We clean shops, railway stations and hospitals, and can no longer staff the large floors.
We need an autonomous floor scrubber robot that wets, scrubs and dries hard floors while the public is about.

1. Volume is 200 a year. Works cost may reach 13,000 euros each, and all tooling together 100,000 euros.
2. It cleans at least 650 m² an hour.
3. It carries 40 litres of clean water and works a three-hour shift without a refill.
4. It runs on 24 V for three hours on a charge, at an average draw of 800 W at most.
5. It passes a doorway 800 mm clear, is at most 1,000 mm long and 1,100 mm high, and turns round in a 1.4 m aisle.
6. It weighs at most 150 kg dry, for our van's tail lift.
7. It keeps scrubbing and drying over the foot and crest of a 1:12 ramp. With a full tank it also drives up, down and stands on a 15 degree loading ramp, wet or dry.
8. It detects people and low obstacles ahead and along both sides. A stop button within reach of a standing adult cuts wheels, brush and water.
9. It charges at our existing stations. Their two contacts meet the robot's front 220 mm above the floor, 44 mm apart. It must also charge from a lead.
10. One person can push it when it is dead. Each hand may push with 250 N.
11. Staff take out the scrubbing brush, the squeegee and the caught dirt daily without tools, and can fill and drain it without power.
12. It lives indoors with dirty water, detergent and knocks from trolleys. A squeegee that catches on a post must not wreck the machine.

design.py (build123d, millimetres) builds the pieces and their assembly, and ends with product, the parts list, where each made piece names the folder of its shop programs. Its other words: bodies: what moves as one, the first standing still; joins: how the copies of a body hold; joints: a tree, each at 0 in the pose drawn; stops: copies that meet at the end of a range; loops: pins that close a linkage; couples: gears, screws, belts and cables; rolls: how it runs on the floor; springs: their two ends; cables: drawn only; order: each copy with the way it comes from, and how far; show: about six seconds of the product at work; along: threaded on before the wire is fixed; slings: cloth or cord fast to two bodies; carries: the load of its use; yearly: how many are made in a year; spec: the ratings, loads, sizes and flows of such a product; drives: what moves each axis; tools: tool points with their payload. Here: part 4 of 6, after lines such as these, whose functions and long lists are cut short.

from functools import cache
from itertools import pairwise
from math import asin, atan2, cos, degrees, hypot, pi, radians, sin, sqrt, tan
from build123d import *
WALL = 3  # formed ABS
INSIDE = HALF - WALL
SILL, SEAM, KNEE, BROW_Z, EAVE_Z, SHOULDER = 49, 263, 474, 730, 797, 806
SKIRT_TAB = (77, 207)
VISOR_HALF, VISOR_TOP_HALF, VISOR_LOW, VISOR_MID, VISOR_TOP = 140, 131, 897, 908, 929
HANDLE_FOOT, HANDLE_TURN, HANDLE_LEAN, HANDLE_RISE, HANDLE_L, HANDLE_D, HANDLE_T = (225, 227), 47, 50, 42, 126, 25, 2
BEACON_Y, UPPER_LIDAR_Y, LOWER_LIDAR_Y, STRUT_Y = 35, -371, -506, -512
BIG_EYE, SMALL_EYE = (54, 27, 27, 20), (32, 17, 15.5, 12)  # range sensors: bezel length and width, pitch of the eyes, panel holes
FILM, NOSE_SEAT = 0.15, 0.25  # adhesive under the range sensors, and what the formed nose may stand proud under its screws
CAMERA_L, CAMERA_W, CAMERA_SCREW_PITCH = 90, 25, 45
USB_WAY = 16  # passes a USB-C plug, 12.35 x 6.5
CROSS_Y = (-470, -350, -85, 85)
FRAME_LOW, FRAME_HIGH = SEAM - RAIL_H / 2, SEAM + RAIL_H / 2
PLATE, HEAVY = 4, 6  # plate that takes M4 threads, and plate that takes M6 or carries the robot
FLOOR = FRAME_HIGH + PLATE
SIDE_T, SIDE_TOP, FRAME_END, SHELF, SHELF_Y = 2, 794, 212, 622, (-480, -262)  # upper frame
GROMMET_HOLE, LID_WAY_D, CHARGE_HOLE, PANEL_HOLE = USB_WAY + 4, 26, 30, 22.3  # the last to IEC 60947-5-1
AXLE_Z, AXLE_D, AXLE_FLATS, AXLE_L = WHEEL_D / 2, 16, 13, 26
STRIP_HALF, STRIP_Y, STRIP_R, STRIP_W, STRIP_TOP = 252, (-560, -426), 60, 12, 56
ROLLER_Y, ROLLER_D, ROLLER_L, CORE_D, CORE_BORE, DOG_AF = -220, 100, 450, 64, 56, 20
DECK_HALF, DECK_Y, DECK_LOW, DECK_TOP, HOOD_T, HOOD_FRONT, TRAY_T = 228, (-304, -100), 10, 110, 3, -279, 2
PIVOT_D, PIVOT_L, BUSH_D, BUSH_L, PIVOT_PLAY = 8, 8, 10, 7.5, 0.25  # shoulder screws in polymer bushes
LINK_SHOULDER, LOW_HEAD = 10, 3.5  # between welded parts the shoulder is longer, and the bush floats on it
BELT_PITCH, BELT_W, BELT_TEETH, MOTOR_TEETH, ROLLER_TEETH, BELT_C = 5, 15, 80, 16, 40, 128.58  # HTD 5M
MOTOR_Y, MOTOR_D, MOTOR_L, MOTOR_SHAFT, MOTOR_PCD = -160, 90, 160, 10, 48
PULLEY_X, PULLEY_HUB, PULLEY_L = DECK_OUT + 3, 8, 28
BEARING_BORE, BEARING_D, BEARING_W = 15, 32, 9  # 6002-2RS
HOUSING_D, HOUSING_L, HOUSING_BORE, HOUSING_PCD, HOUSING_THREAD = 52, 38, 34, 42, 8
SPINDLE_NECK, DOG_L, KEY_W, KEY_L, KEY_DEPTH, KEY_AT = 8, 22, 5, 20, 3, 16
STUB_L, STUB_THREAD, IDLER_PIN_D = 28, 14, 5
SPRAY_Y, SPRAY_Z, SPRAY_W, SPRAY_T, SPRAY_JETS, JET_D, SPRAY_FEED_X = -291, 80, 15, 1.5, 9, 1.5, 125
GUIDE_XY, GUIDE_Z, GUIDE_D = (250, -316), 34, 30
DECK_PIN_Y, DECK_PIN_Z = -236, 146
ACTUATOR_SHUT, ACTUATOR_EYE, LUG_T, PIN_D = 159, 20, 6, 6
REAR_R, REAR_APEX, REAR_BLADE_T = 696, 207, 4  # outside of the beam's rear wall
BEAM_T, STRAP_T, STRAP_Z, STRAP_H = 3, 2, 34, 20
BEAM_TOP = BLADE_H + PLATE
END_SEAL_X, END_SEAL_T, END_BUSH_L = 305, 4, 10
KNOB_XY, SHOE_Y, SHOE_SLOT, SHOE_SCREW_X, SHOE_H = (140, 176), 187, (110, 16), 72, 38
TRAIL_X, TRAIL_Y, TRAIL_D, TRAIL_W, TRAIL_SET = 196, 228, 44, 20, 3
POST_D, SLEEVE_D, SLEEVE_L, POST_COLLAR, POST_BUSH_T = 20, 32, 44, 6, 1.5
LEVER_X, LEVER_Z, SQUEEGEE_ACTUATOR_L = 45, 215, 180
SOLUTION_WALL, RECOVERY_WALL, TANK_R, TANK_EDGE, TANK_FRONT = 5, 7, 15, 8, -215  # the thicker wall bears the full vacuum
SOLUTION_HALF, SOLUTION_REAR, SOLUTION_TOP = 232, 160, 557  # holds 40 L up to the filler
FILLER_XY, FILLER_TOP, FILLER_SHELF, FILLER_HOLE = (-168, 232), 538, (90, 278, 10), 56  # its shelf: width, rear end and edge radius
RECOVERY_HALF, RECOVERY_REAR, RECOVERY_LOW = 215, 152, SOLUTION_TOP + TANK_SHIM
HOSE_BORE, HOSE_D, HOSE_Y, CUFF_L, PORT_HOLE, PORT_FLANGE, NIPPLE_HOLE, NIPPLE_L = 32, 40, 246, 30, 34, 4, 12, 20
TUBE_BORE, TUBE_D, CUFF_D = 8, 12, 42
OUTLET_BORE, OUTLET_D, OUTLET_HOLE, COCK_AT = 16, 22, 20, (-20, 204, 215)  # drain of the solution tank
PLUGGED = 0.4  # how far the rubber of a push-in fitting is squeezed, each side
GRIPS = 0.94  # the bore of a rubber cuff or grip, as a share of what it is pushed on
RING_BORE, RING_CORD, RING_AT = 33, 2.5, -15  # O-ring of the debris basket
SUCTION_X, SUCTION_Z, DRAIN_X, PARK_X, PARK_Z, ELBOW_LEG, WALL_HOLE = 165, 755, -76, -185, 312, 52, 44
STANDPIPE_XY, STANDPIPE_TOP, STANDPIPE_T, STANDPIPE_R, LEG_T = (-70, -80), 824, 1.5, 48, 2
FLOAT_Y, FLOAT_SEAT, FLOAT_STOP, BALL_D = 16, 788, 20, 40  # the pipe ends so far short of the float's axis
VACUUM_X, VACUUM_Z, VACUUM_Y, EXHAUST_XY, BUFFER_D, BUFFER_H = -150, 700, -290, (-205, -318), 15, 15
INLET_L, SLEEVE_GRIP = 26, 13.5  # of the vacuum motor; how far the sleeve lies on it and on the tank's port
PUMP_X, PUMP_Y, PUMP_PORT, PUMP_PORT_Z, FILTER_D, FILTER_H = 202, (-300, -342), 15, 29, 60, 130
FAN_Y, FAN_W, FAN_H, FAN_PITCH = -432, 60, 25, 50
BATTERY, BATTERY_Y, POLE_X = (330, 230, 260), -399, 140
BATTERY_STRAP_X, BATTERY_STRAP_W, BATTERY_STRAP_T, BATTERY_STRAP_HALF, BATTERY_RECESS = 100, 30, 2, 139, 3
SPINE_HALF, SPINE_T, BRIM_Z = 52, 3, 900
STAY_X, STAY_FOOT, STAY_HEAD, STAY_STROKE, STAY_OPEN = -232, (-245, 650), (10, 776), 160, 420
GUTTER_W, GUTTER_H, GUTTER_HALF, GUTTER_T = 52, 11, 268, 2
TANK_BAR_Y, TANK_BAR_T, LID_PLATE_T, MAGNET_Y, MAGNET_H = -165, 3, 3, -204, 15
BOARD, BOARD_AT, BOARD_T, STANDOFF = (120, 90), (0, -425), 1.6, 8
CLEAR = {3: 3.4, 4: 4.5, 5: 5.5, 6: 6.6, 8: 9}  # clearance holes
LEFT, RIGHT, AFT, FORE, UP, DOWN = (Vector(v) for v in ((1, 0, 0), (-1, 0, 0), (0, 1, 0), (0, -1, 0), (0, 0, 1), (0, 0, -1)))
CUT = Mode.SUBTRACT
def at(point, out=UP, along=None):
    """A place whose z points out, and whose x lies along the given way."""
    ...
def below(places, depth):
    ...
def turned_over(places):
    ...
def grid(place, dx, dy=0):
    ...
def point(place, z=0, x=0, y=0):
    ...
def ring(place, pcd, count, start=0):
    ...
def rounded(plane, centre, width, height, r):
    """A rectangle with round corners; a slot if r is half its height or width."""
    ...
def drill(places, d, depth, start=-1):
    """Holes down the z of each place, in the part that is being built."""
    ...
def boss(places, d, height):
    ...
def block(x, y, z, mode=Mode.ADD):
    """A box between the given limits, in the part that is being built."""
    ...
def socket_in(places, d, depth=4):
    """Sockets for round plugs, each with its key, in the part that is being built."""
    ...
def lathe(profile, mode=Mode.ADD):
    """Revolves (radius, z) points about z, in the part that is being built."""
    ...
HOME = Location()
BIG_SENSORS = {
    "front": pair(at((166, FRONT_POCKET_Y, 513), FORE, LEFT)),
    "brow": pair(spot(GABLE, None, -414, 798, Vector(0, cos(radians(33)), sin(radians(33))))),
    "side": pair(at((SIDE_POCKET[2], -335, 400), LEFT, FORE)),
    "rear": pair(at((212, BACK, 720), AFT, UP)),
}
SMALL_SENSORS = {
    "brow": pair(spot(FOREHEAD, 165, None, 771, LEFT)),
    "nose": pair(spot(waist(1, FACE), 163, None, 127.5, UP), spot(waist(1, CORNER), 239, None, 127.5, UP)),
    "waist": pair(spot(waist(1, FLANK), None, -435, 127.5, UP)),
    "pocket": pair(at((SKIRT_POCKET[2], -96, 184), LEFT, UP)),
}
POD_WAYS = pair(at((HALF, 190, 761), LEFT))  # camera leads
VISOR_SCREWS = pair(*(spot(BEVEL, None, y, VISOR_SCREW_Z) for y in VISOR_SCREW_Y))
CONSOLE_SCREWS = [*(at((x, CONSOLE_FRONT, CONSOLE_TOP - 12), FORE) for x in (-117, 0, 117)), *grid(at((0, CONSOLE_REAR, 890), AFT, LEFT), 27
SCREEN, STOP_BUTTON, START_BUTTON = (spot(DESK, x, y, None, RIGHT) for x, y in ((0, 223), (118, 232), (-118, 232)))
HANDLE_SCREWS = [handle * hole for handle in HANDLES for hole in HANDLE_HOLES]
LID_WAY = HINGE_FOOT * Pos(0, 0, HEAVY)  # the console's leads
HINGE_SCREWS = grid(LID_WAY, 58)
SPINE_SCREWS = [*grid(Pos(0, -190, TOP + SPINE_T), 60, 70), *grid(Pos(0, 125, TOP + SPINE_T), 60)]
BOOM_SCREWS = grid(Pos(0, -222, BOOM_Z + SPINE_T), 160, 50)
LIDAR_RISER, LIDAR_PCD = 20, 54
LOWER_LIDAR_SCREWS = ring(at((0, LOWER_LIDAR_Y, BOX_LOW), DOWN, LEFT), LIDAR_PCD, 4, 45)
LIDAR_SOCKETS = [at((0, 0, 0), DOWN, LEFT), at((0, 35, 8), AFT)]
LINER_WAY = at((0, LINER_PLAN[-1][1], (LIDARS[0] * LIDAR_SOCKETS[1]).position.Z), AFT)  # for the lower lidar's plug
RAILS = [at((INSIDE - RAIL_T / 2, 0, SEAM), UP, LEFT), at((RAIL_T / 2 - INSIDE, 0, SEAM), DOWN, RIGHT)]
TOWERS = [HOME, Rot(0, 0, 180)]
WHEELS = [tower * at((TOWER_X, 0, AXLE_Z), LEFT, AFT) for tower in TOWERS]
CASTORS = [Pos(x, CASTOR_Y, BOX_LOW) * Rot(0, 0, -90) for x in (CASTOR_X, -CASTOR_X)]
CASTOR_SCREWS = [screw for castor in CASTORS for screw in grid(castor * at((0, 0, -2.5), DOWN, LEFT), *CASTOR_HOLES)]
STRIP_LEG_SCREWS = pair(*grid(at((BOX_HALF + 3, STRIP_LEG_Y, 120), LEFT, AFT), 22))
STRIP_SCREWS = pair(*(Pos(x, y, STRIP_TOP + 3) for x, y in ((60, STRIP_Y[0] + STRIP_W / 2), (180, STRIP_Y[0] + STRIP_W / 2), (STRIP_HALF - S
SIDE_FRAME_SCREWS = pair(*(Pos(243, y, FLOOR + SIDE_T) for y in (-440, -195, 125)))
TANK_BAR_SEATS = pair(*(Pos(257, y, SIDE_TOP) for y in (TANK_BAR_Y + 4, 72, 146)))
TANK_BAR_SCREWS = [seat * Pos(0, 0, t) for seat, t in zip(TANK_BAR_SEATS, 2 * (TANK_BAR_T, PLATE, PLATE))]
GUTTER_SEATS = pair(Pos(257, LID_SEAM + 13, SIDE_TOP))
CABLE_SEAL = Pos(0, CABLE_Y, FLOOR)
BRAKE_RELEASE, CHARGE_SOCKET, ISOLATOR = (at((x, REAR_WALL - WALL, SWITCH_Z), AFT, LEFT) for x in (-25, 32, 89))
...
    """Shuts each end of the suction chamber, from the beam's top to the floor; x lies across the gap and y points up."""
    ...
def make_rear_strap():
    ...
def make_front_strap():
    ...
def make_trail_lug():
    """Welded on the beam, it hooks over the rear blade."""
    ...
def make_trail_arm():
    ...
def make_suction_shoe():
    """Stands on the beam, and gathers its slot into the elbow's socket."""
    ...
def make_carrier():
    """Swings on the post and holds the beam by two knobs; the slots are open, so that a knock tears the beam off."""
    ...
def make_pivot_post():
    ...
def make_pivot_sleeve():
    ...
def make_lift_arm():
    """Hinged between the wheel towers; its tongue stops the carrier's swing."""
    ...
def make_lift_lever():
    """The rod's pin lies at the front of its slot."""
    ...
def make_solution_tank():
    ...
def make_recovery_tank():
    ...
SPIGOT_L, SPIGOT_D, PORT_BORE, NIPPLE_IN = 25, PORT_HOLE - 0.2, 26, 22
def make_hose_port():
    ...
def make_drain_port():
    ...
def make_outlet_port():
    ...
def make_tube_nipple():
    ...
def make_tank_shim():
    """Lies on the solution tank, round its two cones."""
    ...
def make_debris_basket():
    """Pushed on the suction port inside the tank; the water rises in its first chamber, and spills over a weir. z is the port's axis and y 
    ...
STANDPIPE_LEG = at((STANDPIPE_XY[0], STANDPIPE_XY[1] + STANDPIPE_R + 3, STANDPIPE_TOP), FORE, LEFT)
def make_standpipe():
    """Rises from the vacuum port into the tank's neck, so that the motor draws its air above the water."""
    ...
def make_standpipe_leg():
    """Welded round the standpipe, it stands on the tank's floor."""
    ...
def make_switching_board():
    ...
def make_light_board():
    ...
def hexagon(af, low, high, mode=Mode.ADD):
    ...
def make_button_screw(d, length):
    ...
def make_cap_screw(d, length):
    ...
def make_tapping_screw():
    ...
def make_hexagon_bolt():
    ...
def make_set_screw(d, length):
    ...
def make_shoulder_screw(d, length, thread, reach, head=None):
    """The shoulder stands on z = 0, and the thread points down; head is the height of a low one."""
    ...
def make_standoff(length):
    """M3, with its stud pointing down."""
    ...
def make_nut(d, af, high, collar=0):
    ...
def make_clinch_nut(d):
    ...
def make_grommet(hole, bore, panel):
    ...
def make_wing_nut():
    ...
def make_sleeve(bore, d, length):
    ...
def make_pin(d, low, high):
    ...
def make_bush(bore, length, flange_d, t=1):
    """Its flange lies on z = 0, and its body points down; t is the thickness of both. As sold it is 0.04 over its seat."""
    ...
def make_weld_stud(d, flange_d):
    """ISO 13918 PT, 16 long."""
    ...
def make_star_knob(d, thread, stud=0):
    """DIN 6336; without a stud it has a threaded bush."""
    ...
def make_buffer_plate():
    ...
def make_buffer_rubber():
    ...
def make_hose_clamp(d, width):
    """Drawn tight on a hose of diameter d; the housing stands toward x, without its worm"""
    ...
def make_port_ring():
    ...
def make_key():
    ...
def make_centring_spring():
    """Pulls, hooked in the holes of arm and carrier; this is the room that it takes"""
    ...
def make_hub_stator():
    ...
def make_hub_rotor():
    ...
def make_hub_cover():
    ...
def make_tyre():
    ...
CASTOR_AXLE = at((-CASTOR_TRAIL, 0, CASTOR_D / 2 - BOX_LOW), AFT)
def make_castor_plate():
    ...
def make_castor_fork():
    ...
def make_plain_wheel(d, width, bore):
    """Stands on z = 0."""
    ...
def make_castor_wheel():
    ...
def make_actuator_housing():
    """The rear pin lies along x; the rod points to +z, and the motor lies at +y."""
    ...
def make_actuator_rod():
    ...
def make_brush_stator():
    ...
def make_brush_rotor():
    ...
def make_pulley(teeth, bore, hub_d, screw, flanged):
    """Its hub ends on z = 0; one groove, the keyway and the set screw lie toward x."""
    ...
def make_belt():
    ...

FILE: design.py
@cache
def make_inner_ring():
    r = BEARING_BORE / 2
    return turned([(r + 0.3, 0), (10.2, 0), (10.2, BEARING_W), (r + 0.3, BEARING_W), (r, BEARING_W - 0.3), (r, 0.3)])


@cache
def make_outer_ring():
    r = BEARING_D / 2
    return turned([(10.3, 0.3), (13, 0.3), (13, 0), (r - 0.3, 0), (r, 0.3), (r, BEARING_W - 0.3), (r - 0.3, BEARING_W), (13, BEARING_W), (13, BEARING_W - 0.3), (10.3, BEARING_W - 0.3)])


def make_roller_core():
    """Both ends are alike, and it drives either way round; the end at z = 0 reaches over the bearing housing."""
    dog = SPINDLE_L - DOG_L - (PULLEY_X + PULLEY_L - ROLLER_L / 2)
    with BuildPart() as part:
        add(make_sleeve(CORE_BORE, CORE_D, ROLLER_L))
        for end in (Pos(0, 0, dog), at((0, 0, ROLLER_L - dog), DOWN, LEFT)):
            boss([end], CORE_BORE, DOG_L + 5)
            with BuildSketch(Plane(end)):
                Circle(SPINDLE_D / 2 + 0.2)
                Rectangle(DOG_AF + 0.4, CORE_D, mode=Mode.INTERSECT)
            extrude(amount=DOG_L + 0.5, mode=CUT)
    return part.part


def make_roller_bristles():
    with BuildPart() as part:
        with BuildSketch():
            Circle(ROLLER_D / 2)
            with PolarLocations(CORE_D / 2 + 1, 14, 360 / 28):
                Polygon((0, -3), (20, -4), (20, 4), (0, 3), align=None, mode=CUT)
            Circle(CORE_D / 2, mode=CUT)
        extrude(amount=ROLLER_L)
    return part.part


def make_strip_brush():
    with BuildPart() as part:
        extrude(strip_band(STRIP_TOP, 0, STRIP_W), -12)
        extrude(strip_band(STRIP_TOP, 1, STRIP_W - 1), 2 - STRIP_TOP)
        drill(STRIP_SCREWS, 4, 12)
    return part.part


# ---------------------------------------------------------------- bought: water and air but for hoses and elbows
def hose(points, bore, d, r, ribs=False):
    """A hose through the corners given, with bends of radius r; ribs: corrugated between its cuffs."""
    with BuildPart() as part:
        with BuildLine() as line:
            (FilletPolyline(*points, radius=r) if len(points) > 2 else Line(*points))
        path = line.wire()
        along = lambda s: Plane(path @ (s / path.length), z_dir=path % (s / path.length))
        with BuildSketch(along(0)):
            Circle(d / 2 - 2 * ribs)
            Circle(bore / 2, mode=CUT)
        sweep(path=path)
        if ribs:
            rings = [Location(along(s)) * make_sleeve(d - 5, d + 2, 4) for s in range(CUFF_L + 6, int(path.length) - CUFF_L - 6, 11)]
            cuffs = [Location(along(s)) * make_sleeve(d - 5, CUFF_D, CUFF_L - 2) for s in (0, path.length - CUFF_L + 2)]
            add(rings + cuffs)
    return part.part


def make_suction_hose():
    start, port = ELBOWS[0] * ELBOW_END, point(SUCTION_PORT, PORT_FLANGE)
    corner = point(start, (SUCTION_X - start.position.X) / Plane(start).z_dir.X)
    return hose([point(start, -CUFF_L), corner, (SUCTION_X, HOSE_Y, port.Z), port], GRIPS * HOSE_BORE, HOSE_D, 50, True)


def make_drain_hose():
    """Its plugged end is parked in the rear wall; it is drawn out by hand, pinched, opened and lowered."""
    end, port = point(ELBOWS[1] * ELBOW_END, -CUFF_L), point(DRAIN_PORT, PORT_FLANGE)
    low = end.Z - CUFF_L - 46
    return hose([port, port + DOWN * 44, (DRAIN_X, HOSE_Y, port.Z - 78), (DRAIN_X, HOSE_Y, low), (end.X, HOSE_Y, low), end], GRIPS * HOSE_BORE, HOSE_D, 42, True)


def make_drain_plug():
    """Its rubber is swollen in the elbow by a wing screw."""
    r = HOSE_BORE / 2 - 3 + PLUGGED
    with BuildPart() as part:
        lathe([(0, -4), (HOSE_BORE / 2 - 1, -4), (HOSE_BORE / 2 - 1, 0), (r, 0), (r, 16), (r - 2, 18), (0, 18)])
        extrude(rounded(Plane.XY.offset(-4), (0, 0), 26, 5, 2.5), -12)
    return part.part


def make_outlet_hose():
    start, end = point(OUTLET, PORT_FLANGE), point(COCK, -COCK_THREAD)
    low = Vector(start.X, start.Y, end.Z)
    return hose([start, low, point(COCK, -80), end], OUTLET_BORE, OUTLET_D, 34)


COCK_THREAD = 16


def make_drain_cock():
    """Its spout ends behind the squeegee's blades; y points up, and the lever is shut."""
    barb, tail = OUTLET_BORE / 2 + 0.3, -COCK_THREAD - NIPPLE_L
    with BuildPart() as part:
        lathe([(0, tail), (barb - 1, tail), (barb, tail + 2), (barb, -COCK_THREAD), (11, -COCK_THREAD), (11, 0), (9, 0), (9, 52), (0, 52)])
        hexagon(27, 0, 38)
        boss([at((0, 10, 22), AFT)], 12, 10)
        extrude(rounded(Plane.XZ.offset(-20), (0, 22), 44, 12, 6), -6)
        Hole(OUTLET_BORE / 2 - 2)
    return part.part


VACUUM_GAP = TANK_FRONT - PORT_FLANGE - CUFF_L - VACUUM_Y - INLET_L
VACUUM_SLEEVE = VACUUM_PORT * Pos(0, 0, PORT_FLANGE + CUFF_L - SLEEVE_GRIP)


def make_vacuum_sleeve():
    """So short that it waits on the tank's port while the motor goes in, and is then slid over the gap."""
    return make_sleeve(GRIPS * HOSE_BORE, GRIPS * HOSE_D, VACUUM_GAP + 2 * SLEEVE_GRIP)


@cache
def make_elbow():
    return hose([(0, 0, 0), (0, 0, ELBOW_LEG), ELBOW_END.position], HOSE_BORE - 6, HOSE_BORE, 22)


BARB_D, BARB_L = 8.4, 16  # on tanks, pumps and valve


def barbs(places):
    boss(places, BARB_D, BARB_L)
    drill(places, 5, 8, start=-BARB_L)


PUMP_INLET, PUMP_OUTLET = (at((x, 20, PUMP_PORT_Z), AFT) for x in (-PUMP_PORT, PUMP_PORT))
PUMP_SOCKET = at((0, -75, PUMP_PORT_Z + 20))
VALVE_BARBS = [at((0, 16, 14), AFT), at((0, -16, 14), FORE)]


@cache
def make_pump():
    with BuildPart() as part:
        extrude(rounded(Plane(PUMP_FOOT), (0, 0), 64, 20, 4), FOOT_T)
        extrude(rounded(Plane(PUMP_FOOT), (0, 0), 28, 20, 2), 14)
        boss([at((0, -100, PUMP_PORT_Z), AFT)], 40, 90)
        extrude(rounded(Plane.XZ.offset(-20), (0, PUMP_PORT_Z), 52, 48, 8), 36)
        barbs([PUMP_INLET, PUMP_OUTLET])
        socket_in([PUMP_SOCKET], 8)
        block((-PUMP_PORT, PUMP_PORT), (8, 14), (PUMP_PORT_Z - 3, PUMP_PORT_Z + 3), CUT)
        drill(PUMP_HOLES, CLEAR[4], FOOT_T)
    return part.part


def make_water_filter():
    """Stands in the recovery tank, pushed on the recycling pump's nipple; its mesh begins above the sludge. z is the nipple's axis and y points up."""
    low = RECOVERY_LOW + RECOVERY_WALL + 1 - RECYCLE_NIPPLE.position.Z
    foot = at((0, low, -NIPPLE_IN - 4 - FILTER_D / 2), AFT, LEFT)
    with BuildPart() as part:
        boss([foot], FILTER_D, FILTER_H)
        boss([Pos(0, 0, -NIPPLE_IN - 10)], NIPPLE_HOLE + 12, NIPPLE_IN + 8 - RECOVERY_WALL)
        drill([foot * Pos(0, 0, FILTER_H - 3)], FILTER_D - 6, FILTER_H - 6, start=0)
        drill([HOME], NIPPLE_HOLE + 6, NIPPLE_IN)
        drill([HOME], 8, NIPPLE_IN + 10)
        with Locations(*ring(foot * Pos(0, 0, FILTER_H - 45), FILTER_D - 2, 8)):  # windows, without their mesh
            Box(10, 14, 74, mode=CUT)
    return part.part


def make_filter_cuff():
    return make_sleeve(GRIPS * NIPPLE_HOLE, NIPPLE_HOLE + 6.6, NIPPLE_IN - RECOVERY_WALL - 2)


def make_feed_valve():
    with BuildPart() as part:
        extrude(rounded(Plane.XY, (0, 0), 58, 20, 4), FOOT_T)
        block((-12, 12), (-16, 16), (0, 24))
        extrude(rounded(Plane.XY.offset(24), (0, 0), 30, 28, 5), 30)
        add(VALVE_BARBS[0] * make_nut(TUBE_D - 0.6, 17, BARB_L - 2))  # the inlet's union nut grips the tube
        barbs(VALVE_BARBS)
        drill([VALVE_BARBS[0]], 5, 32)
        drill(VALVE_HOLES, CLEAR[3], FOOT_T)
        socket_in([Pos(0, 0, 54)], 8)
    return part.part


def tube(start, *corners, end, r=18):
    """A water tube from the root of one barb to that of another."""
    return hose([point(start, 3), *corners, point(end, 3)], TUBE_BORE, TUBE_D, r)


def make_pump_tube():
    return make_sleeve(TUBE_BORE, TUBE_D, TANK_FRONT - 3 - point(PUMPS[0] * PUMP_INLET, 3).Y)


def make_recycle_tube():
    end = PUMPS[1] * PUMP_INLET
    return tube(RECYCLE_NIPPLE, point(RECYCLE_NIPPLE, 32), point(end, 30), end=end)


def make_return_tube():
    start = PUMPS[1] * PUMP_OUTLET
    return tube(start, point(start, 27), point(RETURN_NIPPLE, 32), end=RETURN_NIPPLE)


def make_feed_tube():
    start, end = PUMPS[0] * PUMP_OUTLET, FEED_VALVE * VALVE_BARBS[0]
    turn = point(start, 36)
    return tube(start, turn, (turn.X, turn.Y, 258), (end.position.X, -135, 235), point(end, 49), end=end, r=16)


def make_spray_tube():
    start, end = FEED_VALVE * VALVE_BARBS[1], SPRAY_NIPPLE * Pos(0, 0, 7)
    return tube(start, point(start, 35), (SPRAY_FEED_X, SPRAY_Y, start.position.Z + 16), end=end, r=14)


VACUUM_SOCKETS = [at((47, 0, z), LEFT) for z in (82, 124)]  # supply and CAN


def make_vacuum_motor():
    """The inlet points to -z, and y is up."""
    exhaust = VACUUM.inverse() * at((*EXHAUST_XY, VACUUM_Z), DOWN)
    foot = SHELF + BUFFER_H - VACUUM_Z
    with BuildPart() as part:
        lathe([(0, -INLET_L), (HOSE_BORE / 2, -INLET_L), (HOSE_BORE / 2, 0), (64, 2), (72, 8), (72, 58), (60, 66), (47, 70), (47, 134), (40, 142), (0, 142)])
        boss([exhaust], 40, VACUUM_Z - SHELF + 20)
        block((-40, 40), (foot, -20), (92, 118))
        extrude(rounded(Plane.XZ.offset(-foot), (0, 105), 126, 66, 6), -FOOT_T)
        drill([VACUUM.inverse() * top for top in below(BUFFER_TOPS, -FOOT_T)], CLEAR[4], FOOT_T)
        lathe([(0, -INLET_L), (13, -INLET_L), (13, 14), (62, 14), (62, 42), (0, 42)], CUT)
        drill([exhaust], 32, 0, start=SHELF - VACUUM_Z - 21)
        socket_in(VACUUM_SOCKETS[:1], 16)
        socket_in(VACUUM_SOCKETS[1:], 8)
    return part.part


def make_silencer():
    """Stands in the floor, and blows out under it."""
    top = SHELF - 6 - FLOOR
    return turned([(16, -16), (20, -16), (20, 0), (29, 0), (29, top - 40), (23, top - 30), (23, top), (GRIPS * 20, top), (GRIPS * 20, top - 18), (16, top - 18)])


CAGE_D, CAGE_L, CAGE_CUFF_L = BALL_D + 10, 78, 16
CAGE_SOCKET = at((0, -FLOAT_STOP, STANDPIPE_TOP - FLOAT_SEAT), FORE)


def make_float_cage():
    """Hangs on the standpipe's end. Water comes in from below, and lifts the ball against the seat under z = 0."""
    r, seat, rise = CAGE_D / 2, PORT_BORE / 2, CAGE_SOCKET.position.Z
    with BuildPart() as part:
        lathe([(0, rise + 16), (seat + 3, rise + 16), (seat + 3, 0), (r, 0), (r, -CAGE_L), (seat, -CAGE_L), (seat, 3 - CAGE_L), (r - 2.5, 3 - CAGE_L), (r - 2.5, -3), (0, -3)])
        boss(below([CAGE_SOCKET], FLOAT_STOP), PORT_BORE + 4, FLOAT_STOP)
        boss(below([CAGE_SOCKET], 2), HOSE_BORE + 11, CAGE_CUFF_L + 2)
        drill([CAGE_SOCKET], HOSE_BORE + 6, 0, start=-CAGE_CUFF_L)
        drill([CAGE_SOCKET], PORT_BORE - 1, FLOAT_STOP)
        drill([at((0, 0, -3), DOWN)], PORT_BORE, rise + 16)
        with Locations(*ring(Pos(0, 0, -CAGE_L / 2), CAGE_D - 2, 6)):  # windows, without their lint screen
            Box(10, 16, CAGE_L - 14, mode=CUT)
    return part.part


BALL_SEATED = 3 + sqrt(BALL_D**2 - PORT_BORE**2) / 2  # from either end of the cage to the ball's centre
FLOAT_BALL = FLOAT_CAGE * Pos(0, 0, BALL_SEATED - CAGE_L)


def make_float_ball():
    with BuildPart() as part:
        Sphere(BALL_D / 2)
    return part.part


def push_fit(d, outside, start, end):
    """Half the section of a rubber socket for a pipe of d, from its mouth at end, which has a lead-in."""
    r, lead = d / 2 - PLUGGED, 2 if end > start else -2
    return [(r, start), (r, end - lead), (r + 1, end), (outside / 2, end), (outside / 2, start)]


def make_float_cuff():
    return turned(push_fit(HOSE_BORE, HOSE_BORE + 6.6, 0, CAGE_CUFF_L))


COUPLING_L = 2 * (SPIGOT_L - RECOVERY_WALL - 1)


def make_pipe_coupling():
    with BuildPart() as part:
        for d, end in ((SPIGOT_D, COUPLING_L / 2), (HOSE_BORE, -COUPLING_L / 2)):
            lathe(push_fit(d, HOSE_BORE + 10, 0, end))
    return part.part


@cache
def make_level_sensor():
    with BuildPart() as part:
        lathe([(0, -22), (4, -18), (NIPPLE_HOLE / 2 + PLUGGED, -10), (NIPPLE_HOLE / 2 + PLUGGED, 0), (11, 0), (11, 4), (7, 4), (7, 16), (0, 16)])
        socket_in([Pos(0, 0, 16)], 8)
    return part.part


FILLER_D, FILLER_L, CAP_THREAD = 60, 34, 14


def make_filler_neck():
    """Its thread is a buttress of 60 x 6; the strainer that lies in it is left out"""
    r, bore = FILLER_HOLE / 2 - 0.1, FILLER_HOLE / 2 - 3
    return turned([(bore, -SOLUTION_WALL), (r, -SOLUTION_WALL), (r, 0), (r + 6, 0), (r + 6, PORT_FLANGE), (r, PORT_FLANGE), (r, FILLER_L - CAP_THREAD), (FILLER_D / 2, FILLER_L - CAP_THREAD), (FILLER_D / 2, FILLER_L), (bore, FILLER_L)])


def make_filler_cap():
    """It seats on z = 0; the tank breathes through it."""
    with BuildPart() as part:
        lathe([(2, 0), (FILLER_D / 2, 0), (FILLER_D / 2, -CAP_THREAD), (FILLER_D / 2 + 4, -CAP_THREAD), (FILLER_D / 2 + 4, 2), (FILLER_D / 2 + 2, 4), (2, 4)])
        with Locations(*ring(Pos(0, 0, 2 - CAP_THREAD / 2), FILLER_D + 11, 16)):
            Cylinder(3, CAP_THREAD + 4, mode=CUT)
        extrude(rounded(Plane.XY.offset(4), (0, 0), FILLER_D - 4, 10, 5), 14)  # grip
        Hole(2)
    return part.part


def make_fan():
    """Blows down; its wheel is left out"""
    with BuildPart() as part:
        extrude(rounded(Plane.XY, (0, 0), FAN_W, FAN_W, 4), FAN_H)
        drill([Pos(0, 0, FAN_H)], FAN_W - 3, FAN_H)
        boss([Pos(0, 0, 2)], 28, FAN_H - 4)
        for turn in (45, -45):
            with Locations(Pos(0, 0, 3.5) * Rot(0, 0, turn)):
                Box(FAN_W, 4, 3)
        for k in range(-2, 3):  # finger guard
            block((-FAN_W / 2 + 1, FAN_W / 2 - 1), (9 * k - 1, 9 * k + 1), (FAN_H - 1.5, FAN_H))
        drill(FAN_HOLES, CLEAR[4], FAN_H)
        socket_in([FAN_SOCKET], 6, 3)
    return part.part


# ---------------------------------------------------------------- bought: electrics and sensors
def make_battery():
    length, width, height = BATTERY
    with BuildPart() as part:
        extrude(rounded(Plane.XY, (0, 0), length, width, 6), height)
        for x in (BATTERY_STRAP_X, -BATTERY_STRAP_X):
            block((x - BATTERY_STRAP_W / 2 - 1, x + BATTERY_STRAP_W / 2 + 1), (-width, width), (height - BATTERY_RECESS, height), CUT)
        boss(BATTERY_POLES, 20, 8)
    return part.part


BATTERY_POLES = [Pos(-POLE_X, y, BATTERY[2]) for y in (-95, -68)]
SOCKET = 10  # how far the sockets of the units stand out
SOCKETS = {  # x along the row of each unit, and the lead's diameter
    "converter": {"supply": (-30, 6), "computer": (30, 6)},
    "brush driver": {"motor": (-37, 11), "supply": (-20, 11), "vacuum": (0, 4), "wheel driver": (36, 4)},
    "wheel driver": {"brush driver": (-62, 4), "supply": (-45, 11), "right wheel": (-27, 9), "left wheel": (-10, 9), "computer": (62, 4)},
}
COMPUTER_LEADS = {  # from right to left
    "supply": 6, "board": 4, "front camera": 4, "right chain": 3, "contactor": 4, "dock": 3, "right camera": 4, "recovery full": 3, "solution full": 3,
    "lidar": 4, "solution low": 3, "left chain": 3, "screen": 4, "upper lidar": 4, "brake release": 3, "left camera": 4, "wheel driver": 4,
}
SOCKETS["computer"] = {name: (8 * k - 64, d) for k, (name, d) in enumerate(COMPUTER_LEADS.items())}
TERMINALS = {  # column, from the front, and row, from the battery outward
    "fuse box": {"dock +": (-1, 1), "dock -": (-1, 0), "battery -": (0, -1), "converter": (0, 0), "isolator": (0, 1), "contactor -": (1, -1), "contactor +": (1, 0), "charger": (1, 1)},
    "contactor": {"fuse box +": (-1, 0), "fuse box -": (-1, -1), "computer": (-1, 1), "wheel driver": (0, -1), "board": (0, 0), "start": (0, 1), "brush driver": (1, -1), "vacuum": (1, 0), "stop": (1, 1)},
}

def make_unit(name):
    """A cased unit on two feet, with its keyed sockets or its terminals on top; x runs through the feet."""
    place, (length, width, height), pitch = UNITS[name]
    with BuildPart() as part:
        extrude(rounded(Plane.XY, (0, 0), pitch + 11, min(width, 30), 3), FOOT_T)
        extrude(rounded(Plane.XY, (0, 0), length, width, 3), height)
        if length > 100:  # cooling fins
            for y in range(-width // 2 + 6, width // 2 - 30, 7):
                block((-length, length), (y, y + 4), (height - 8, height), CUT)
        if name in SOCKETS:
            block((6 - length / 2, length / 2 - 6), (width / 2 - 22, width / 2 - 4), (height, height + SOCKET))
            for x, d in SOCKETS[name].values():
                socket_in([Pos(x, width / 2 - 13, height + SOCKET)], d + 2)
        else:
            terminals = [Pos(TERMINAL_PITCH * column, TERMINAL_PITCH * row, height) for column, row in TERMINALS[name].values()]
            boss(terminals, TERMINAL_PITCH - 2, SOCKET)
            socket_in(below(terminals, -SOCKET), TERMINAL_PITCH - 6)
        drill(grid(Pos(0, 0, FOOT_T), pitch), CLEAR[4], FOOT_T)
    return part.part


SWITCH_BODY = (44, 34)  # diameter and depth behind the panel


def make_rotary_switch():
    """For a 22 mm hole; it comes from behind the panel, whose face is z = 0."""
    r, back = SWITCH_BODY[0] / 2, -PLATE - SWITCH_BODY[1]
    with BuildPart() as part:
        lathe([(0, back), (r, back), (r, -PLATE), (11, -PLATE), (11, 9), (10, 10), (0, 10)])
        extrude(rounded(Plane.XY.offset(10), (0, 0), 8, 8, 1), -12, mode=CUT)
    return part.part


def make_switch_handle():
    with BuildPart() as part:
        extrude(rounded(Plane.XY.offset(10), (0, 0), 8, 8, 1), -12)
        lathe([(0, 10), (10, 10), (10, 18), (0, 18)])
        extrude(rounded(Plane.XY.offset(14), (0, 0), 10, 38, 5), 18)
    return part.part


def make_dock_block():
    """Its two contacts reach through front bar and nose plate, and end flush with the front."""
    with BuildPart() as part:
        extrude(rounded(Plane.XY, (0, 0), 118, 36, 4), DOCK_EAR)
        extrude(rounded(Plane.XY, (0, 0), 84, 30, 4), 18)
        for x in (-22, 22):
            extrude(rounded(Plane.XY, (x, 0), 28, 22, 3), -WALL - PLATE)
        drill(DOCK_HOLES, CLEAR[3], DOCK_EAR)
    return part.part


def make_charge_socket():
    """For a charger's lead, where no station is used; its cap is on."""
    r = CHARGE_HOLE / 2
    return turned([(0, -30), (r - 3, -30), (r - 3, -16), (r, -16), (r, 0), (r + 4, 0), (r + 4, 3), (r + 2, 3), (r + 2, 11), (r + 1, 12), (0, 12)])


@cache
def make_lidar_base():
    with BuildPart() as part:
        lathe([(0, 0), (35, 0), (35, 14), (33, 17), (0, 17)])
        drill(ring(at((0, 0, 0), DOWN, LEFT), LIDAR_PCD, 4, 45), 3, 7)
        socket_in(LIDAR_SOCKETS, 8)
    return part.part


@cache
def make_lidar_window():
    return turned([(0, 17), (27, 17), (27, 31), (31, 31), (31, 38), (29, 40), (0, 40)])


@cache
def make_camera_body():
    with BuildPart() as part:
        extrude(rounded(Plane.XY, (0, 0), CAMERA_W, CAMERA_L, CAMERA_W / 2), -CAMERA_W)
        fillet(part.edges().group_by(Axis.Z)[-1], 1)
        extrude(rounded(Plane.XY, (0, 0), CAMERA_W - 7, CAMERA_L - 7, CAMERA_W / 2 - 3.5), -2, mode=CUT)
        drill(grid(at((0, 0, -CAMERA_W), DOWN, LEFT), 0, CAMERA_SCREW_PITCH), 3, 5.5)
        extrude(rounded(Plane.XY.offset(-CAMERA_W), (0, 0), 2.6, 8.4, 1.3), 6.2, mode=CUT)  # USB-C
    return part.part


@cache
def make_camera_glass():
    with BuildPart() as part:
        extrude(rounded(Plane.XY.offset(-2), (0, 0), CAMERA_W - 7, CAMERA_L - 7, CAMERA_W / 2 - 3.5), 1.7)
        for y, d in ((32, 8), (17, 7), (-12, 11), (-33, 7)):
            drill([Pos(0, y)], d, 1)
    return part.part


BEZEL_T = 2.5


def sensor_sockets(size):
    """In and out: one behind each eye of a small sensor, and both behind one eye of a large one."""
    pitch = size[2]
    return [(pitch / 2, y) for y in (4.5, -4.5)] if size == BIG_EYE else [(x, 0) for x in (pitch / 2, -pitch / 2)]


@cache
def make_range_sensor(size):
    length, width, pitch, hole = size
    with BuildPart() as part:
        extrude(rounded(Plane.XY, (0, 0), length, width, 0.4 * width), BEZEL_T)
        boss(grid(Pos(0, 0, -14), pitch), hole - 0.3, 14)
        drill(grid(Pos(0, 0, BEZEL_T), pitch), hole, 1.5)
        socket_in([at((x, y, -14), DOWN) for x, y in sensor_sockets(size)], 7)
    return part.part


@cache
def make_sensor_ring(size):
    return make_sleeve(0.8 * size[3], size[3], 2)


def make_screen():
    with BuildPart() as part:
        extrude(rounded(Plane.XY, (0, 0), 176, 102, 4), 3)
        extrude(rounded(Plane.XY, (0, 0), 157, 85, 3), -26)
        extrude(rounded(Plane.XY.offset(3), (0, 0), 154, 86, 1), -0.5, mode=CUT)
    return part.part


def make_button_body():
    """IEC 60947-5-1, for a 22 mm hole; its contact blocks hang behind the panel."""
    with BuildPart() as part:
        lathe([(0, -18), (11, -18), (11, 0), (14.5, 0), (14.5, 8), (13, 10), (0, 10)])
        extrude(rounded(Plane.XY.offset(-18), (0, 0), 14, 16, 2), -30)
    return part.part


def make_stop_head():
    return turned([(0, 10), (9, 10), (9, 16), (20, 18), (20, 25), (17, 29), (0, 31)])


def make_start_head():
    return turned([(0, 10), (11, 10), (11, 11.2), (10, 12), (0, 12)])


def make_beacon():
    with BuildPart() as part:
        lathe([(0, -16), (11, -16), (11, 0), (28, 0), (27, 22), (0, 22)])
        fillet(part.edges().group_by(Axis.Z)[-1], 4)
    return part.part


@cache
def make_grip():
    r, end = HANDLE_D / 2, HANDLE_L
    return turned([(GRIPS * r, 3), (r + 6, 3), (r + 6, 8), (r + 4, 9), (r + 4, 11), (r + 5, 12), (r + 5, 14), (r + 4, 15), (r + 4, end - 6), (r + 5, end - 4), (r + 5, end + 1), (r + 2, end + 4), (0, end + 4), (0, end), (GRIPS * r, end)])


# ---------------------------------------------------------------- places of the small parts
BIG, SMALL = (below([place for places in sensors.values() for place in places], -FILM) for sensors in (BIG_SENSORS, SMALL_SENSORS))
AXLE_WASHERS = turned_over(below(WHEELS, HEAVY))
CASTOR_NUTS = turned_over(below(CASTOR_SCREWS, 2.5 + HEAVY))
GROMMETS = [*below(POD_WAYS, WALL), LINER_WAY]
TANK_BAR_NUTS, BRIDGE_NUTS = turned_over(below(TANK_BAR_SEATS, SIDE_T)), turned_over([*below(HANDLE_SCREWS, HEAVY + WALL + PLATE), *below(HINGE_SCREWS, HEAVY + PLATE)])
VISOR_NUTS, CONSOLE_NUTS = turned_over(below(VISOR_SCREWS, 2 + SPINE_T)), turned_over(below(CONSOLE_SCREWS, 4))
SPINE_NUTS, BOOM_NUTS = turned_over(below(SPINE_SCREWS, SPINE_T + WALL + LID_PLATE_T)), turned_over(below(BOOM_SCREWS, 2 * SPINE_T))
LOCK_NUTS = turned_over(below([*TRAIL_AXLES, *ARM_PIVOTS], PLATE))
STAY_NUT, GUTTER_NUTS = turned_over(below(STAY_PIVOTS[1:], LID_PLATE_T))[0], turned_over(below(GUTTER_SEATS, SIDE_T))
GUTTER_SCREWS = below(GUTTER_SEATS, -GUTTER_T)
CLEVIS_SCREWS = below(CLEVIS_PINS, ACTUATOR_EYE)
PIVOTS, LINK_SCREWS = [*LID_PIVOTS, *GUIDE_ROLLERS], [*FRAME_PIVOTS, *DECK_PIVOTS, *ARM_PIVOTS]
BUSHES = [*LINK_BUSHES, *DECK_BUSHES, *ARM_BUSHES, *LID_BUSHES]
BUTTONS = [STOP_BUTTON, START_BUTTON]
BEACON = Pos(0, BEACON_Y, VISOR_TOP)
PANEL_NUTS = [*below([*BUTTONS, BEACON], 7), BRAKE_RELEASE, ISOLATOR, *below([COCK], PLATE + 5)]
STANDOFFS, LIDAR_STANDOFFS = below([*BOARD_SCREWS, *LIGHT_SCREWS], BOARD_T + STANDOFF), below(LOWER_LIDAR_SCREWS, HEAVY + LIDAR_RISER)
PORTS = [SUCTION_PORT, VACUUM_PORT]
NIPPLES = [FEED_NIPPLE, RETURN_NIPPLE, RECYCLE_NIPPLE]
TRAIL_LUGS, TRAIL_ARMS = [Pos(TRAIL_X, 0), Pos(PLATE - TRAIL_X, 0)], [Pos(TRAIL_X, 0), Pos(-PLATE - TRAIL_X, 0)]
SET_SCREWS = [PULLEYS[0] * at((BEARING_BORE / 2 + 2 + 8, 0, PULLEY_HUB / 2), LEFT), PULLEYS[1] * at((MOTOR_SHAFT / 2 - 1 + 6, 0, PULLEY_HUB / 2), LEFT)]
POST_BOLT, POST_WASHER = POST * at((0, 0, -PLATE), DOWN), POST * Pos(0, 0, POST_L)
CASE_SCREWS = [screw for screws in UNIT_SCREWS.values() for screw in screws]
HOSE_CLAMPS = [DRAIN_PORT * Pos(0, 0, PORT_FLANGE + 6), ELBOWS[1] * ELBOW_END * Pos(0, 0, 6 - CUFF_L) * Rot(0, 0, 90)]
SLEEVE_CLAMPS = [VACUUM_SLEEVE * Pos(0, 0, z) * Rot(0, 0, 90) for z in (2, VACUUM_GAP + 2 * SLEEVE_GRIP - 11)]
OUTLET_CLAMPS = [OUTLET * Pos(0, 0, PORT_FLANGE + 5), COCK * Pos(0, 0, -COCK_THREAD - 14)]
TUBE_ENDS = {  # the barbs that each water tube is clamped on, in the order of its flow
    "Pump tube-1": (FEED_NIPPLE, PUMPS[0] * PUMP_INLET), "Feed tube-1": (PUMPS[0] * PUMP_OUTLET,),
    "Recycle tube-1": (RECYCLE_NIPPLE, PUMPS[1] * PUMP_INLET), "Return tube-1": (PUMPS[1] * PUMP_OUTLET, RETURN_NIPPLE),
    "Spray tube-1": (FEED_VALVE * VALVE_BARBS[1], SPRAY_NIPPLE * Pos(0, 0, 7)),
}
TUBE_CLAMPS = [(tube_, barb * Pos(0, 0, 6) * Rot(0, 0, 90 * (tube_ != "Spray tube-1"))) for tube_, ends in TUBE_ENDS.items() for barb in ends]

if __name__ == "__main__":
    m3, m4, m5, short_m4, tapping = make_cap_screw(3, 8), make_button_screw(4, 10), make_button_screw(5, 10), make_button_screw(4, 8), make_tapping_screw()
    assembly = Compound(children=[
        HOME * make_floor_plate(),  # Floor plate-1
        *[place * make_rail() for place in RAILS],  # Rail
        *[Pos(0, y, SEAM) * make_cross_member() for y in CROSS_Y],  # Cross member
        HOME * make_front_bar(),  # Front bar-1
        *[Pos(x, SKIRT_TAB[0], FRAME_LOW) * make_skirt_tab() for x in (INSIDE, PLATE - INSIDE)],  # Skirt tab
        HOME * make_castor_box(),  # Castor box-1
        HOME * make_lidar_liner(),  # Lidar liner-1
        *[place * make_wheel_tower() for place in TOWERS],  # Wheel tower
        Pos(0, DECK_PIN_Y, FLOOR) * make_actuator_bridge(),  # Actuator bridge-1
        at(ACTUATORS[0].position, DOWN, LEFT) * make_bridge_lug(),  # Bridge lug-1
        Pos(LEVER_X, 0) * make_rear_lug(),  # Rear lug-1
        COCK * make_cock_tab(),  # Cock tab-1
        HOME * make_left_frame(),  # Left frame-1
        HOME * make_right_frame(),  # Right frame-1
        HOME * make_shelf(),  # Shelf-1
        at((SIDE_T - INSIDE, *STAY_FOOT), LEFT) * make_stay_post(),  # Stay post-1
        HOME * make_tank_bar(),  # Tank bar-1
        HOME * make_rear_bridge(),  # Rear bridge-1
        HOME * make_gutter(),  # Gutter-1
        *[place * m5 for place in GUTTER_SCREWS],  # Gutter screw
        *[place * make_clinch_nut(5) for place in GUTTER_NUTS],  # Gutter nut
        *[place * short_m4 for place in SIDE_FRAME_SCREWS],  # Frame screw
        *[place * m5 for place in TANK_BAR_SCREWS],  # Tank bar screw
        *[place * make_clinch_nut(5) for place in TANK_BAR_NUTS],  # Tank bar nut
        *[place * make_clinch_nut(4) for place in SIDE_FRAME_NUTS],  # Cover nut
        *[place * make_clinch_nut(6) for place in BRIDGE_NUTS],  # Bridge nut
        *[place * make_grommet(GROMMET_HOLE, USB_WAY, SIDE_T) for place in GROMMETS],  # Grommet
        RELEASE_WAY * make_grommet(GROMMET_HOLE, 14, PLATE),  # Floor grommet-1
        LID_WAY * make_grommet(LID_WAY_D, 21, HEAVY + PLATE),  # Hinge grommet-1
        CABLE_SEAL * make_left_cable_seal(),  # Left cable seal-1
        CABLE_SEAL * make_right_cable_seal(),  # Right cable seal-1
        *[place * make_hub_stator() for place in WHEELS],  # Hub motor stator
        *[place * make_hub_rotor() for place in WHEELS],  # Hub motor rotor
        *[place * make_hub_cover() for place in WHEELS],  # Hub motor cover
        *[place * make_tyre() for place in WHEELS],  # Tyre
        *[place * make_sleeve(17, 30, 3) for place in AXLE_WASHERS],  # Axle washer
        *[place * make_nut(AXLE_D, 24, 14.8) for place in below(AXLE_WASHERS, -3)],  # Axle nut
        *[place * make_castor_plate() for place in CASTORS],  # Castor plate
        *[place * make_castor_fork() for place in CASTORS],  # Castor fork
        *[place * CASTOR_AXLE * make_castor_wheel() for place in CASTORS],  # Castor wheel
        *[place * make_hexagon_bolt() for place in CASTOR_SCREWS],  # Castor bolt
        *[place * make_nut(8, 13, 6.8) for place in CASTOR_NUTS],  # Castor nut
        HOME * make_strip_carrier(),  # Strip carrier-1
        HOME * make_strip_brush(),  # Strip brush-1
        *[place * m4 for place in STRIP_SCREWS],  # Strip screw
        *[place * m5 for place in STRIP_LEG_SCREWS],  # Strip carrier screw
        HOME * make_hood(),  # Hood-1
        Pos(0, DECK_PIN_Y, DECK_PIN_Z) * make_deck_lug(),  # Deck lug-1
        HOME * make_drive_plate(),  # Drive plate-1
        HOME * make_idler_side_plate(),  # Idler side plate-1
        Pos(0, SPRAY_Y, SPRAY_Z) * make_spray_bar(),  # Spray bar-1
        SPRAY_NIPPLE * make_spray_nipple(),  # Spray nipple-1
        *[place * make_guide_tab() for place in GUIDE_TABS],  # Guide tab
        *[place * make_plain_wheel(GUIDE_D, BUSH_L, PIVOT_D) for place in below(GUIDE_ROLLERS, -PIVOT_PLAY)],  # Guide roller
        *[place * make_lower_link() for place in LINKS[::2]],  # Lower link
        TORSION_TUBE * make_torsion_tube(),  # Torsion tube-1
        *[place * make_link() for place in LINKS[1::2]],  # Link
        *[place * make_bush(PIVOT_D, BUSH_L, 15) for place in BUSHES],  # Pivot bush
        *[place * make_shoulder_screw(PIVOT_D, PIVOT_L, 6, 9) for place in PIVOTS],  # Pivot screw
        *[place * make_shoulder_screw(PIVOT_D, LINK_SHOULDER, 6, 11, LOW_HEAD) for place in LINK_SCREWS],  # Link screw
        HOUSING * make_bearing_housing(),  # Bearing housing-1
        *[place * make_button_screw(4, 12) for place in HOUSING_SCREWS],  # Housing screw
        *[place * make_outer_ring() for place in BEARINGS],  # Bearing outer ring
        *[place * make_inner_ring() for place in BEARINGS],  # Bearing inner ring
        SPINDLE * make_spindle(),  # Spindle-1
        SPINDLE * make_key(),  # Key-1
        HOUSING * Pos(0, 0, BEARING_W) * make_sleeve(BEARING_BORE + 0.1, 19, HOUSING_BORE - 2 * BEARING_W),  # Bearing spacer-1
        SPINDLE * Pos(0, 0, PULLEY_L) * make_sleeve(BEARING_BORE + 0.1, 19, PULLEY_X - DECK_HALF),  # Pulley spacer-1
        PULLEYS[0] * make_pulley(ROLLER_TEETH, BEARING_BORE, 40, 5, False),  # Roller pulley-1
        PULLEYS[1] * make_pulley(MOTOR_TEETH, MOTOR_SHAFT, 20, 4, True),  # Motor pulley-1
        SET_SCREWS[0] * make_set_screw(5, 8),  # Roller set screw-1
        SET_SCREWS[1] * make_set_screw(4, 6),  # Motor set screw-1
        BELT * make_belt(),  # Timing belt-1
        MOTOR * make_brush_stator(),  # Brush motor stator-1
        MOTOR * Rot(0, 0, MESH[1]) * make_brush_rotor(),  # Brush motor rotor-1
        *[place * make_button_screw(5, 12) for place in MOTOR_SCREWS],  # Motor screw
        DRIVE_SIDE * make_belt_guard(),  # Belt guard-1
        *[place * m4 for place in GUARD_SCREWS],  # Guard screw
        ROLLER * make_roller_core(),  # Roller core-1
        ROLLER * make_roller_bristles(),  # Roller bristles-1
        HOME * make_idler_plate(),  # Idler plate-1
        HOME * make_debris_tray(),  # Debris tray-1
        HOME * make_tray_end(),  # Tray end-1
        HOME * make_tray_face(),  # Tray face-1
        IDLER * make_idler_stub(),  # Idler stub-1
        IDLER * make_idler_cup(),  # Idler cup-1
        IDLER_SCREW * make_button_screw(6, 12),  # Idler screw-1
        *[place * make_pin(IDLER_PIN_D, 0, 12) for place in (IDLER_PIN, TRAY_PIN)],  # Locating pin
        *[place * make_star_knob(32, 6, 12) for place in (IDLER_KNOB, TRAY_KNOB)],  # Deck knob
        FEED_VALVE * make_feed_valve(),  # Feed valve-1
        *[place * m3 for place in VALVE_SCREWS],  # Valve screw
        *[place * make_actuator_housing() for place in ACTUATORS],  # Actuator housing
        *[place * make_actuator_rod() for place in RODS],  # Actuator rod
        *[place * make_shoulder_screw(PIN_D, ACTUATOR_EYE, 5, 9.5) for place in CLEVIS_SCREWS],  # Clevis screw
        *[place * make_nut(5, 8, 4.7, 1.5) for place in turned_over(CLEVIS_SCREWS)],  # Clevis nut
        HOME * make_lift_arm(),  # Lift arm-1
        Pos(LEVER_X, 0) * make_lift_lever(),  # Lift lever-1
        SLEEVE * make_pivot_sleeve(),  # Pivot sleeve-1
        *[place * make_bush(POST_D, 16.5, 30, POST_BUSH_T) for place in POST_BUSHES],  # Post bush
        POST * make_pivot_post(),  # Pivot post-1
        POST_BOLT * make_cap_screw(8, 70),  # Post bolt-1

        POST_WASHER * make_sleeve(8.4, 24, 2),  # Post washer-1
        POST_WASHER * Pos(0, 0, 2) * make_nut(8, 13, 6.8, 2.4),  # Post nut-1
        HOME * make_carrier(),  # Carrier-1
        *[place * make_centring_spring() for place in SPRINGS],  # Centring spring
        HOME * make_beam_top(),  # Beam top-1
        HOME * make_beam_rear_wall(),  # Beam rear wall-1
        HOME * make_beam_front_wall(),  # Beam front wall-1
        HOME * make_rear_blade(),  # Rear blade-1
        HOME * make_front_blade(),  # Front blade-1
        HOME * make_rear_strap(),  # Rear strap-1
        HOME * make_front_strap(),  # Front strap-1
        *[place * make_weld_stud(5, 6.5) for place in below(STUDS, REAR_BLADE_T + STRAP_T)],  # Blade stud
        *[place * make_wing_nut() for place in STUDS],  # Wing nut
        *[place * m4 for place in FRONT_BOLTS],  # Blade screw
        *[place * make_end_seal() for place in END_SEALS],  # End seal
        *[place * make_button_screw(4, 20) for place in END_BOLTS],  # End bolt
        *[place * make_sleeve(4.3, 8, END_BUSH_L) for place in END_BUSHES],  # End bush
        *[place * make_nut(4, 7, 3.2, 1.8) for place in below(END_BUSHES, -END_BUSH_L)],  # End nut
        *[place * make_trail_lug() for place in TRAIL_LUGS],  # Trail lug
        *[place * make_trail_arm() for place in TRAIL_ARMS],  # Trail arm
        *[place * short_m4 for place in TRAIL_SCREWS],  # Trail screw
        *[place * make_plain_wheel(TRAIL_D, TRAIL_W - 2 * PIVOT_PLAY, PIVOT_D) for place in below(TRAIL_AXLES, -PIVOT_PLAY)],  # Trailing wheel
        *[place * make_shoulder_screw(PIVOT_D, TRAIL_W, 6, 11) for place in TRAIL_AXLES],  # Trail axle
        *[place * make_nut(6, 10, 5.2, 1.8) for place in LOCK_NUTS],  # Lock nut
        Pos(0, SHOE_Y, BEAM_TOP) * make_suction_shoe(),  # Suction shoe-1
        *[place * short_m4 for place in SHOE_SCREWS],  # Shoe screw
        *[place * make_weld_stud(8, 9) for place in below(KNOBS, PLATE)],  # Knob stud
        *[place * make_star_knob(40, 8) for place in KNOBS],  # Squeegee knob
        *[place * make_elbow() for place in ELBOWS],  # Elbow
        HOME * make_suction_hose(),  # Suction hose-1
        HOME * make_drain_hose(),  # Drain hose-1
        ELBOWS[1] * make_drain_plug(),  # Drain plug-1
        PARK * make_grommet(WALL_HOLE, GRIPS * HOSE_BORE, WALL),  # Hose grommet-1
        HOME * make_solution_tank(),  # Solution tank-1
        HOME * make_recovery_tank(),  # Recovery tank-1
        Pos(0, 0, SOLUTION_TOP) * make_tank_shim(),  # Tank shim-1
        *[place * make_hose_port() for place in PORTS],  # Hose port
        DRAIN_PORT * make_drain_port(),  # Drain port-1
        OUTLET * make_outlet_port(),  # Outlet port-1
        *[place * make_tube_nipple() for place in NIPPLES],  # Tube nipple
        SUCTION_PORT * make_debris_basket(),  # Debris basket-1
        SUCTION_PORT * Pos(0, 0, RING_AT) * make_port_ring(),  # Port ring-1
        HOME * make_standpipe(),  # Standpipe-1
        STANDPIPE_LEG * make_standpipe_leg(),  # Standpipe leg-1
        VACUUM_PORT * Pos(0, 0, -SPIGOT_L) * make_pipe_coupling(),  # Pipe coupling-1
        FLOAT_CAGE * make_float_cage(),  # Float cage-1
        FLOAT_BALL * make_float_ball(),  # Float ball-1
        FLOAT_CAGE * CAGE_SOCKET * make_float_cuff(),  # Float cage cuff-1
        *[place * make_level_sensor() for place in LEVEL_SENSORS],  # Level sensor
        FILLER * make_filler_neck(),  # Filler neck-1
        FILLER * Pos(0, 0, FILLER_L) * make_filler_cap(),  # Filler cap-1
        COCK * make_drain_cock(),  # Drain cock-1
        HOME * make_outlet_hose(),  # Outlet hose-1
        *[place * make_hose_clamp(OUTLET_D, 9) for place in OUTLET_CLAMPS],  # Outlet clamp
        *[place * make_pump() for place in PUMPS],  # Pump
        *[place * short_m4 for place in PUMP_SCREWS],  # Pump screw
        RECYCLE_NIPPLE * make_water_filter(),  # Water filter-1
        RECYCLE_NIPPLE * Pos(0, 0, -NIPPLE_IN) * make_filter_cuff(),  # Water filter cuff-1
        FEED_NIPPLE * Pos(0, 0, 3) * make_pump_tube(),  # Pump tube-1
        HOME * make_recycle_tube(),  # Recycle tube-1
        HOME * make_return_tube(),  # Return tube-1
        HOME * make_feed_tube(),  # Feed tube-1
        HOME * make_spray_tube(),  # Spray tube-1
        *[place * make_hose_clamp(CUFF_D, 9) for place in HOSE_CLAMPS],  # Hose clamp
        *[place * make_hose_clamp(GRIPS * HOSE_D, 9) for place in SLEEVE_CLAMPS],  # Sleeve clamp
        *[place * make_hose_clamp(TUBE_D, 6) for tube_, place in TUBE_CLAMPS],  # Tube clamp
        *[place * make_buffer_plate() for place in (*BUFFERS, *turned_over(BUFFER_TOPS))],  # Buffer plate
        *[place * make_buffer_rubber() for place in BUFFERS],  # Buffer rubber
        VACUUM * make_vacuum_motor(),  # Vacuum motor-1
        *[place * make_nut(4, 7, 3.2, 1.8) for place in below(BUFFER_TOPS, -FOOT_T)],  # Buffer nut
        VACUUM_SLEEVE * make_vacuum_sleeve(),  # Vacuum sleeve-1
        Pos(*EXHAUST_XY, FLOOR) * make_silencer(),  # Silencer-1
        FAN * make_fan(),  # Fan-1
        *[place * make_button_screw(4, 30) for place in FAN_SCREWS],  # Fan screw
        Pos(0, BATTERY_Y, FLOOR) * make_battery(),  # Battery-1
        *[place * make_battery_pad() for place in below(BATTERY_STRAPS, BATTERY_RECESS - BATTERY[2])],  # Battery pad
        *[place * make_battery_strap() for place in BATTERY_STRAPS],  # Battery strap
        *[place * short_m4 for place in BATTERY_SCREWS],  # Battery screw
        UNITS["computer"][0] * make_unit("computer"),  # Computer-1
        UNITS["wheel driver"][0] * make_unit("wheel driver"),  # Wheel driver-1
        UNITS["brush driver"][0] * make_unit("brush driver"),  # Brush driver-1
        UNITS["contactor"][0] * make_unit("contactor"),  # Contactor-1
        UNITS["fuse box"][0] * make_unit("fuse box"),  # Fuse box-1
        UNITS["converter"][0] * make_unit("converter"),  # Converter-1
        *[place * short_m4 for place in CASE_SCREWS],  # Unit screw
        SWITCH_BOARD * make_switching_board(),  # Switching board-1
        HOME * make_light_bracket(),  # Light bracket-1
        *[place * short_m4 for place in BRACKET_SCREWS],  # Bracket screw
        LIGHT_BOARD * make_light_board(),  # Light board-1
        *[place * make_standoff(STANDOFF) for place in STANDOFFS],  # Board standoff
        *[place * make_cap_screw(3, 6) for place in (*BOARD_SCREWS, *LIGHT_SCREWS)],  # Board screw
        DOCK * make_dock_block(),  # Dock block-1
        *[place * m3 for place in DOCK_SCREWS],  # Dock screw
        CHARGE_SOCKET * make_charge_socket(),  # Charging socket-1
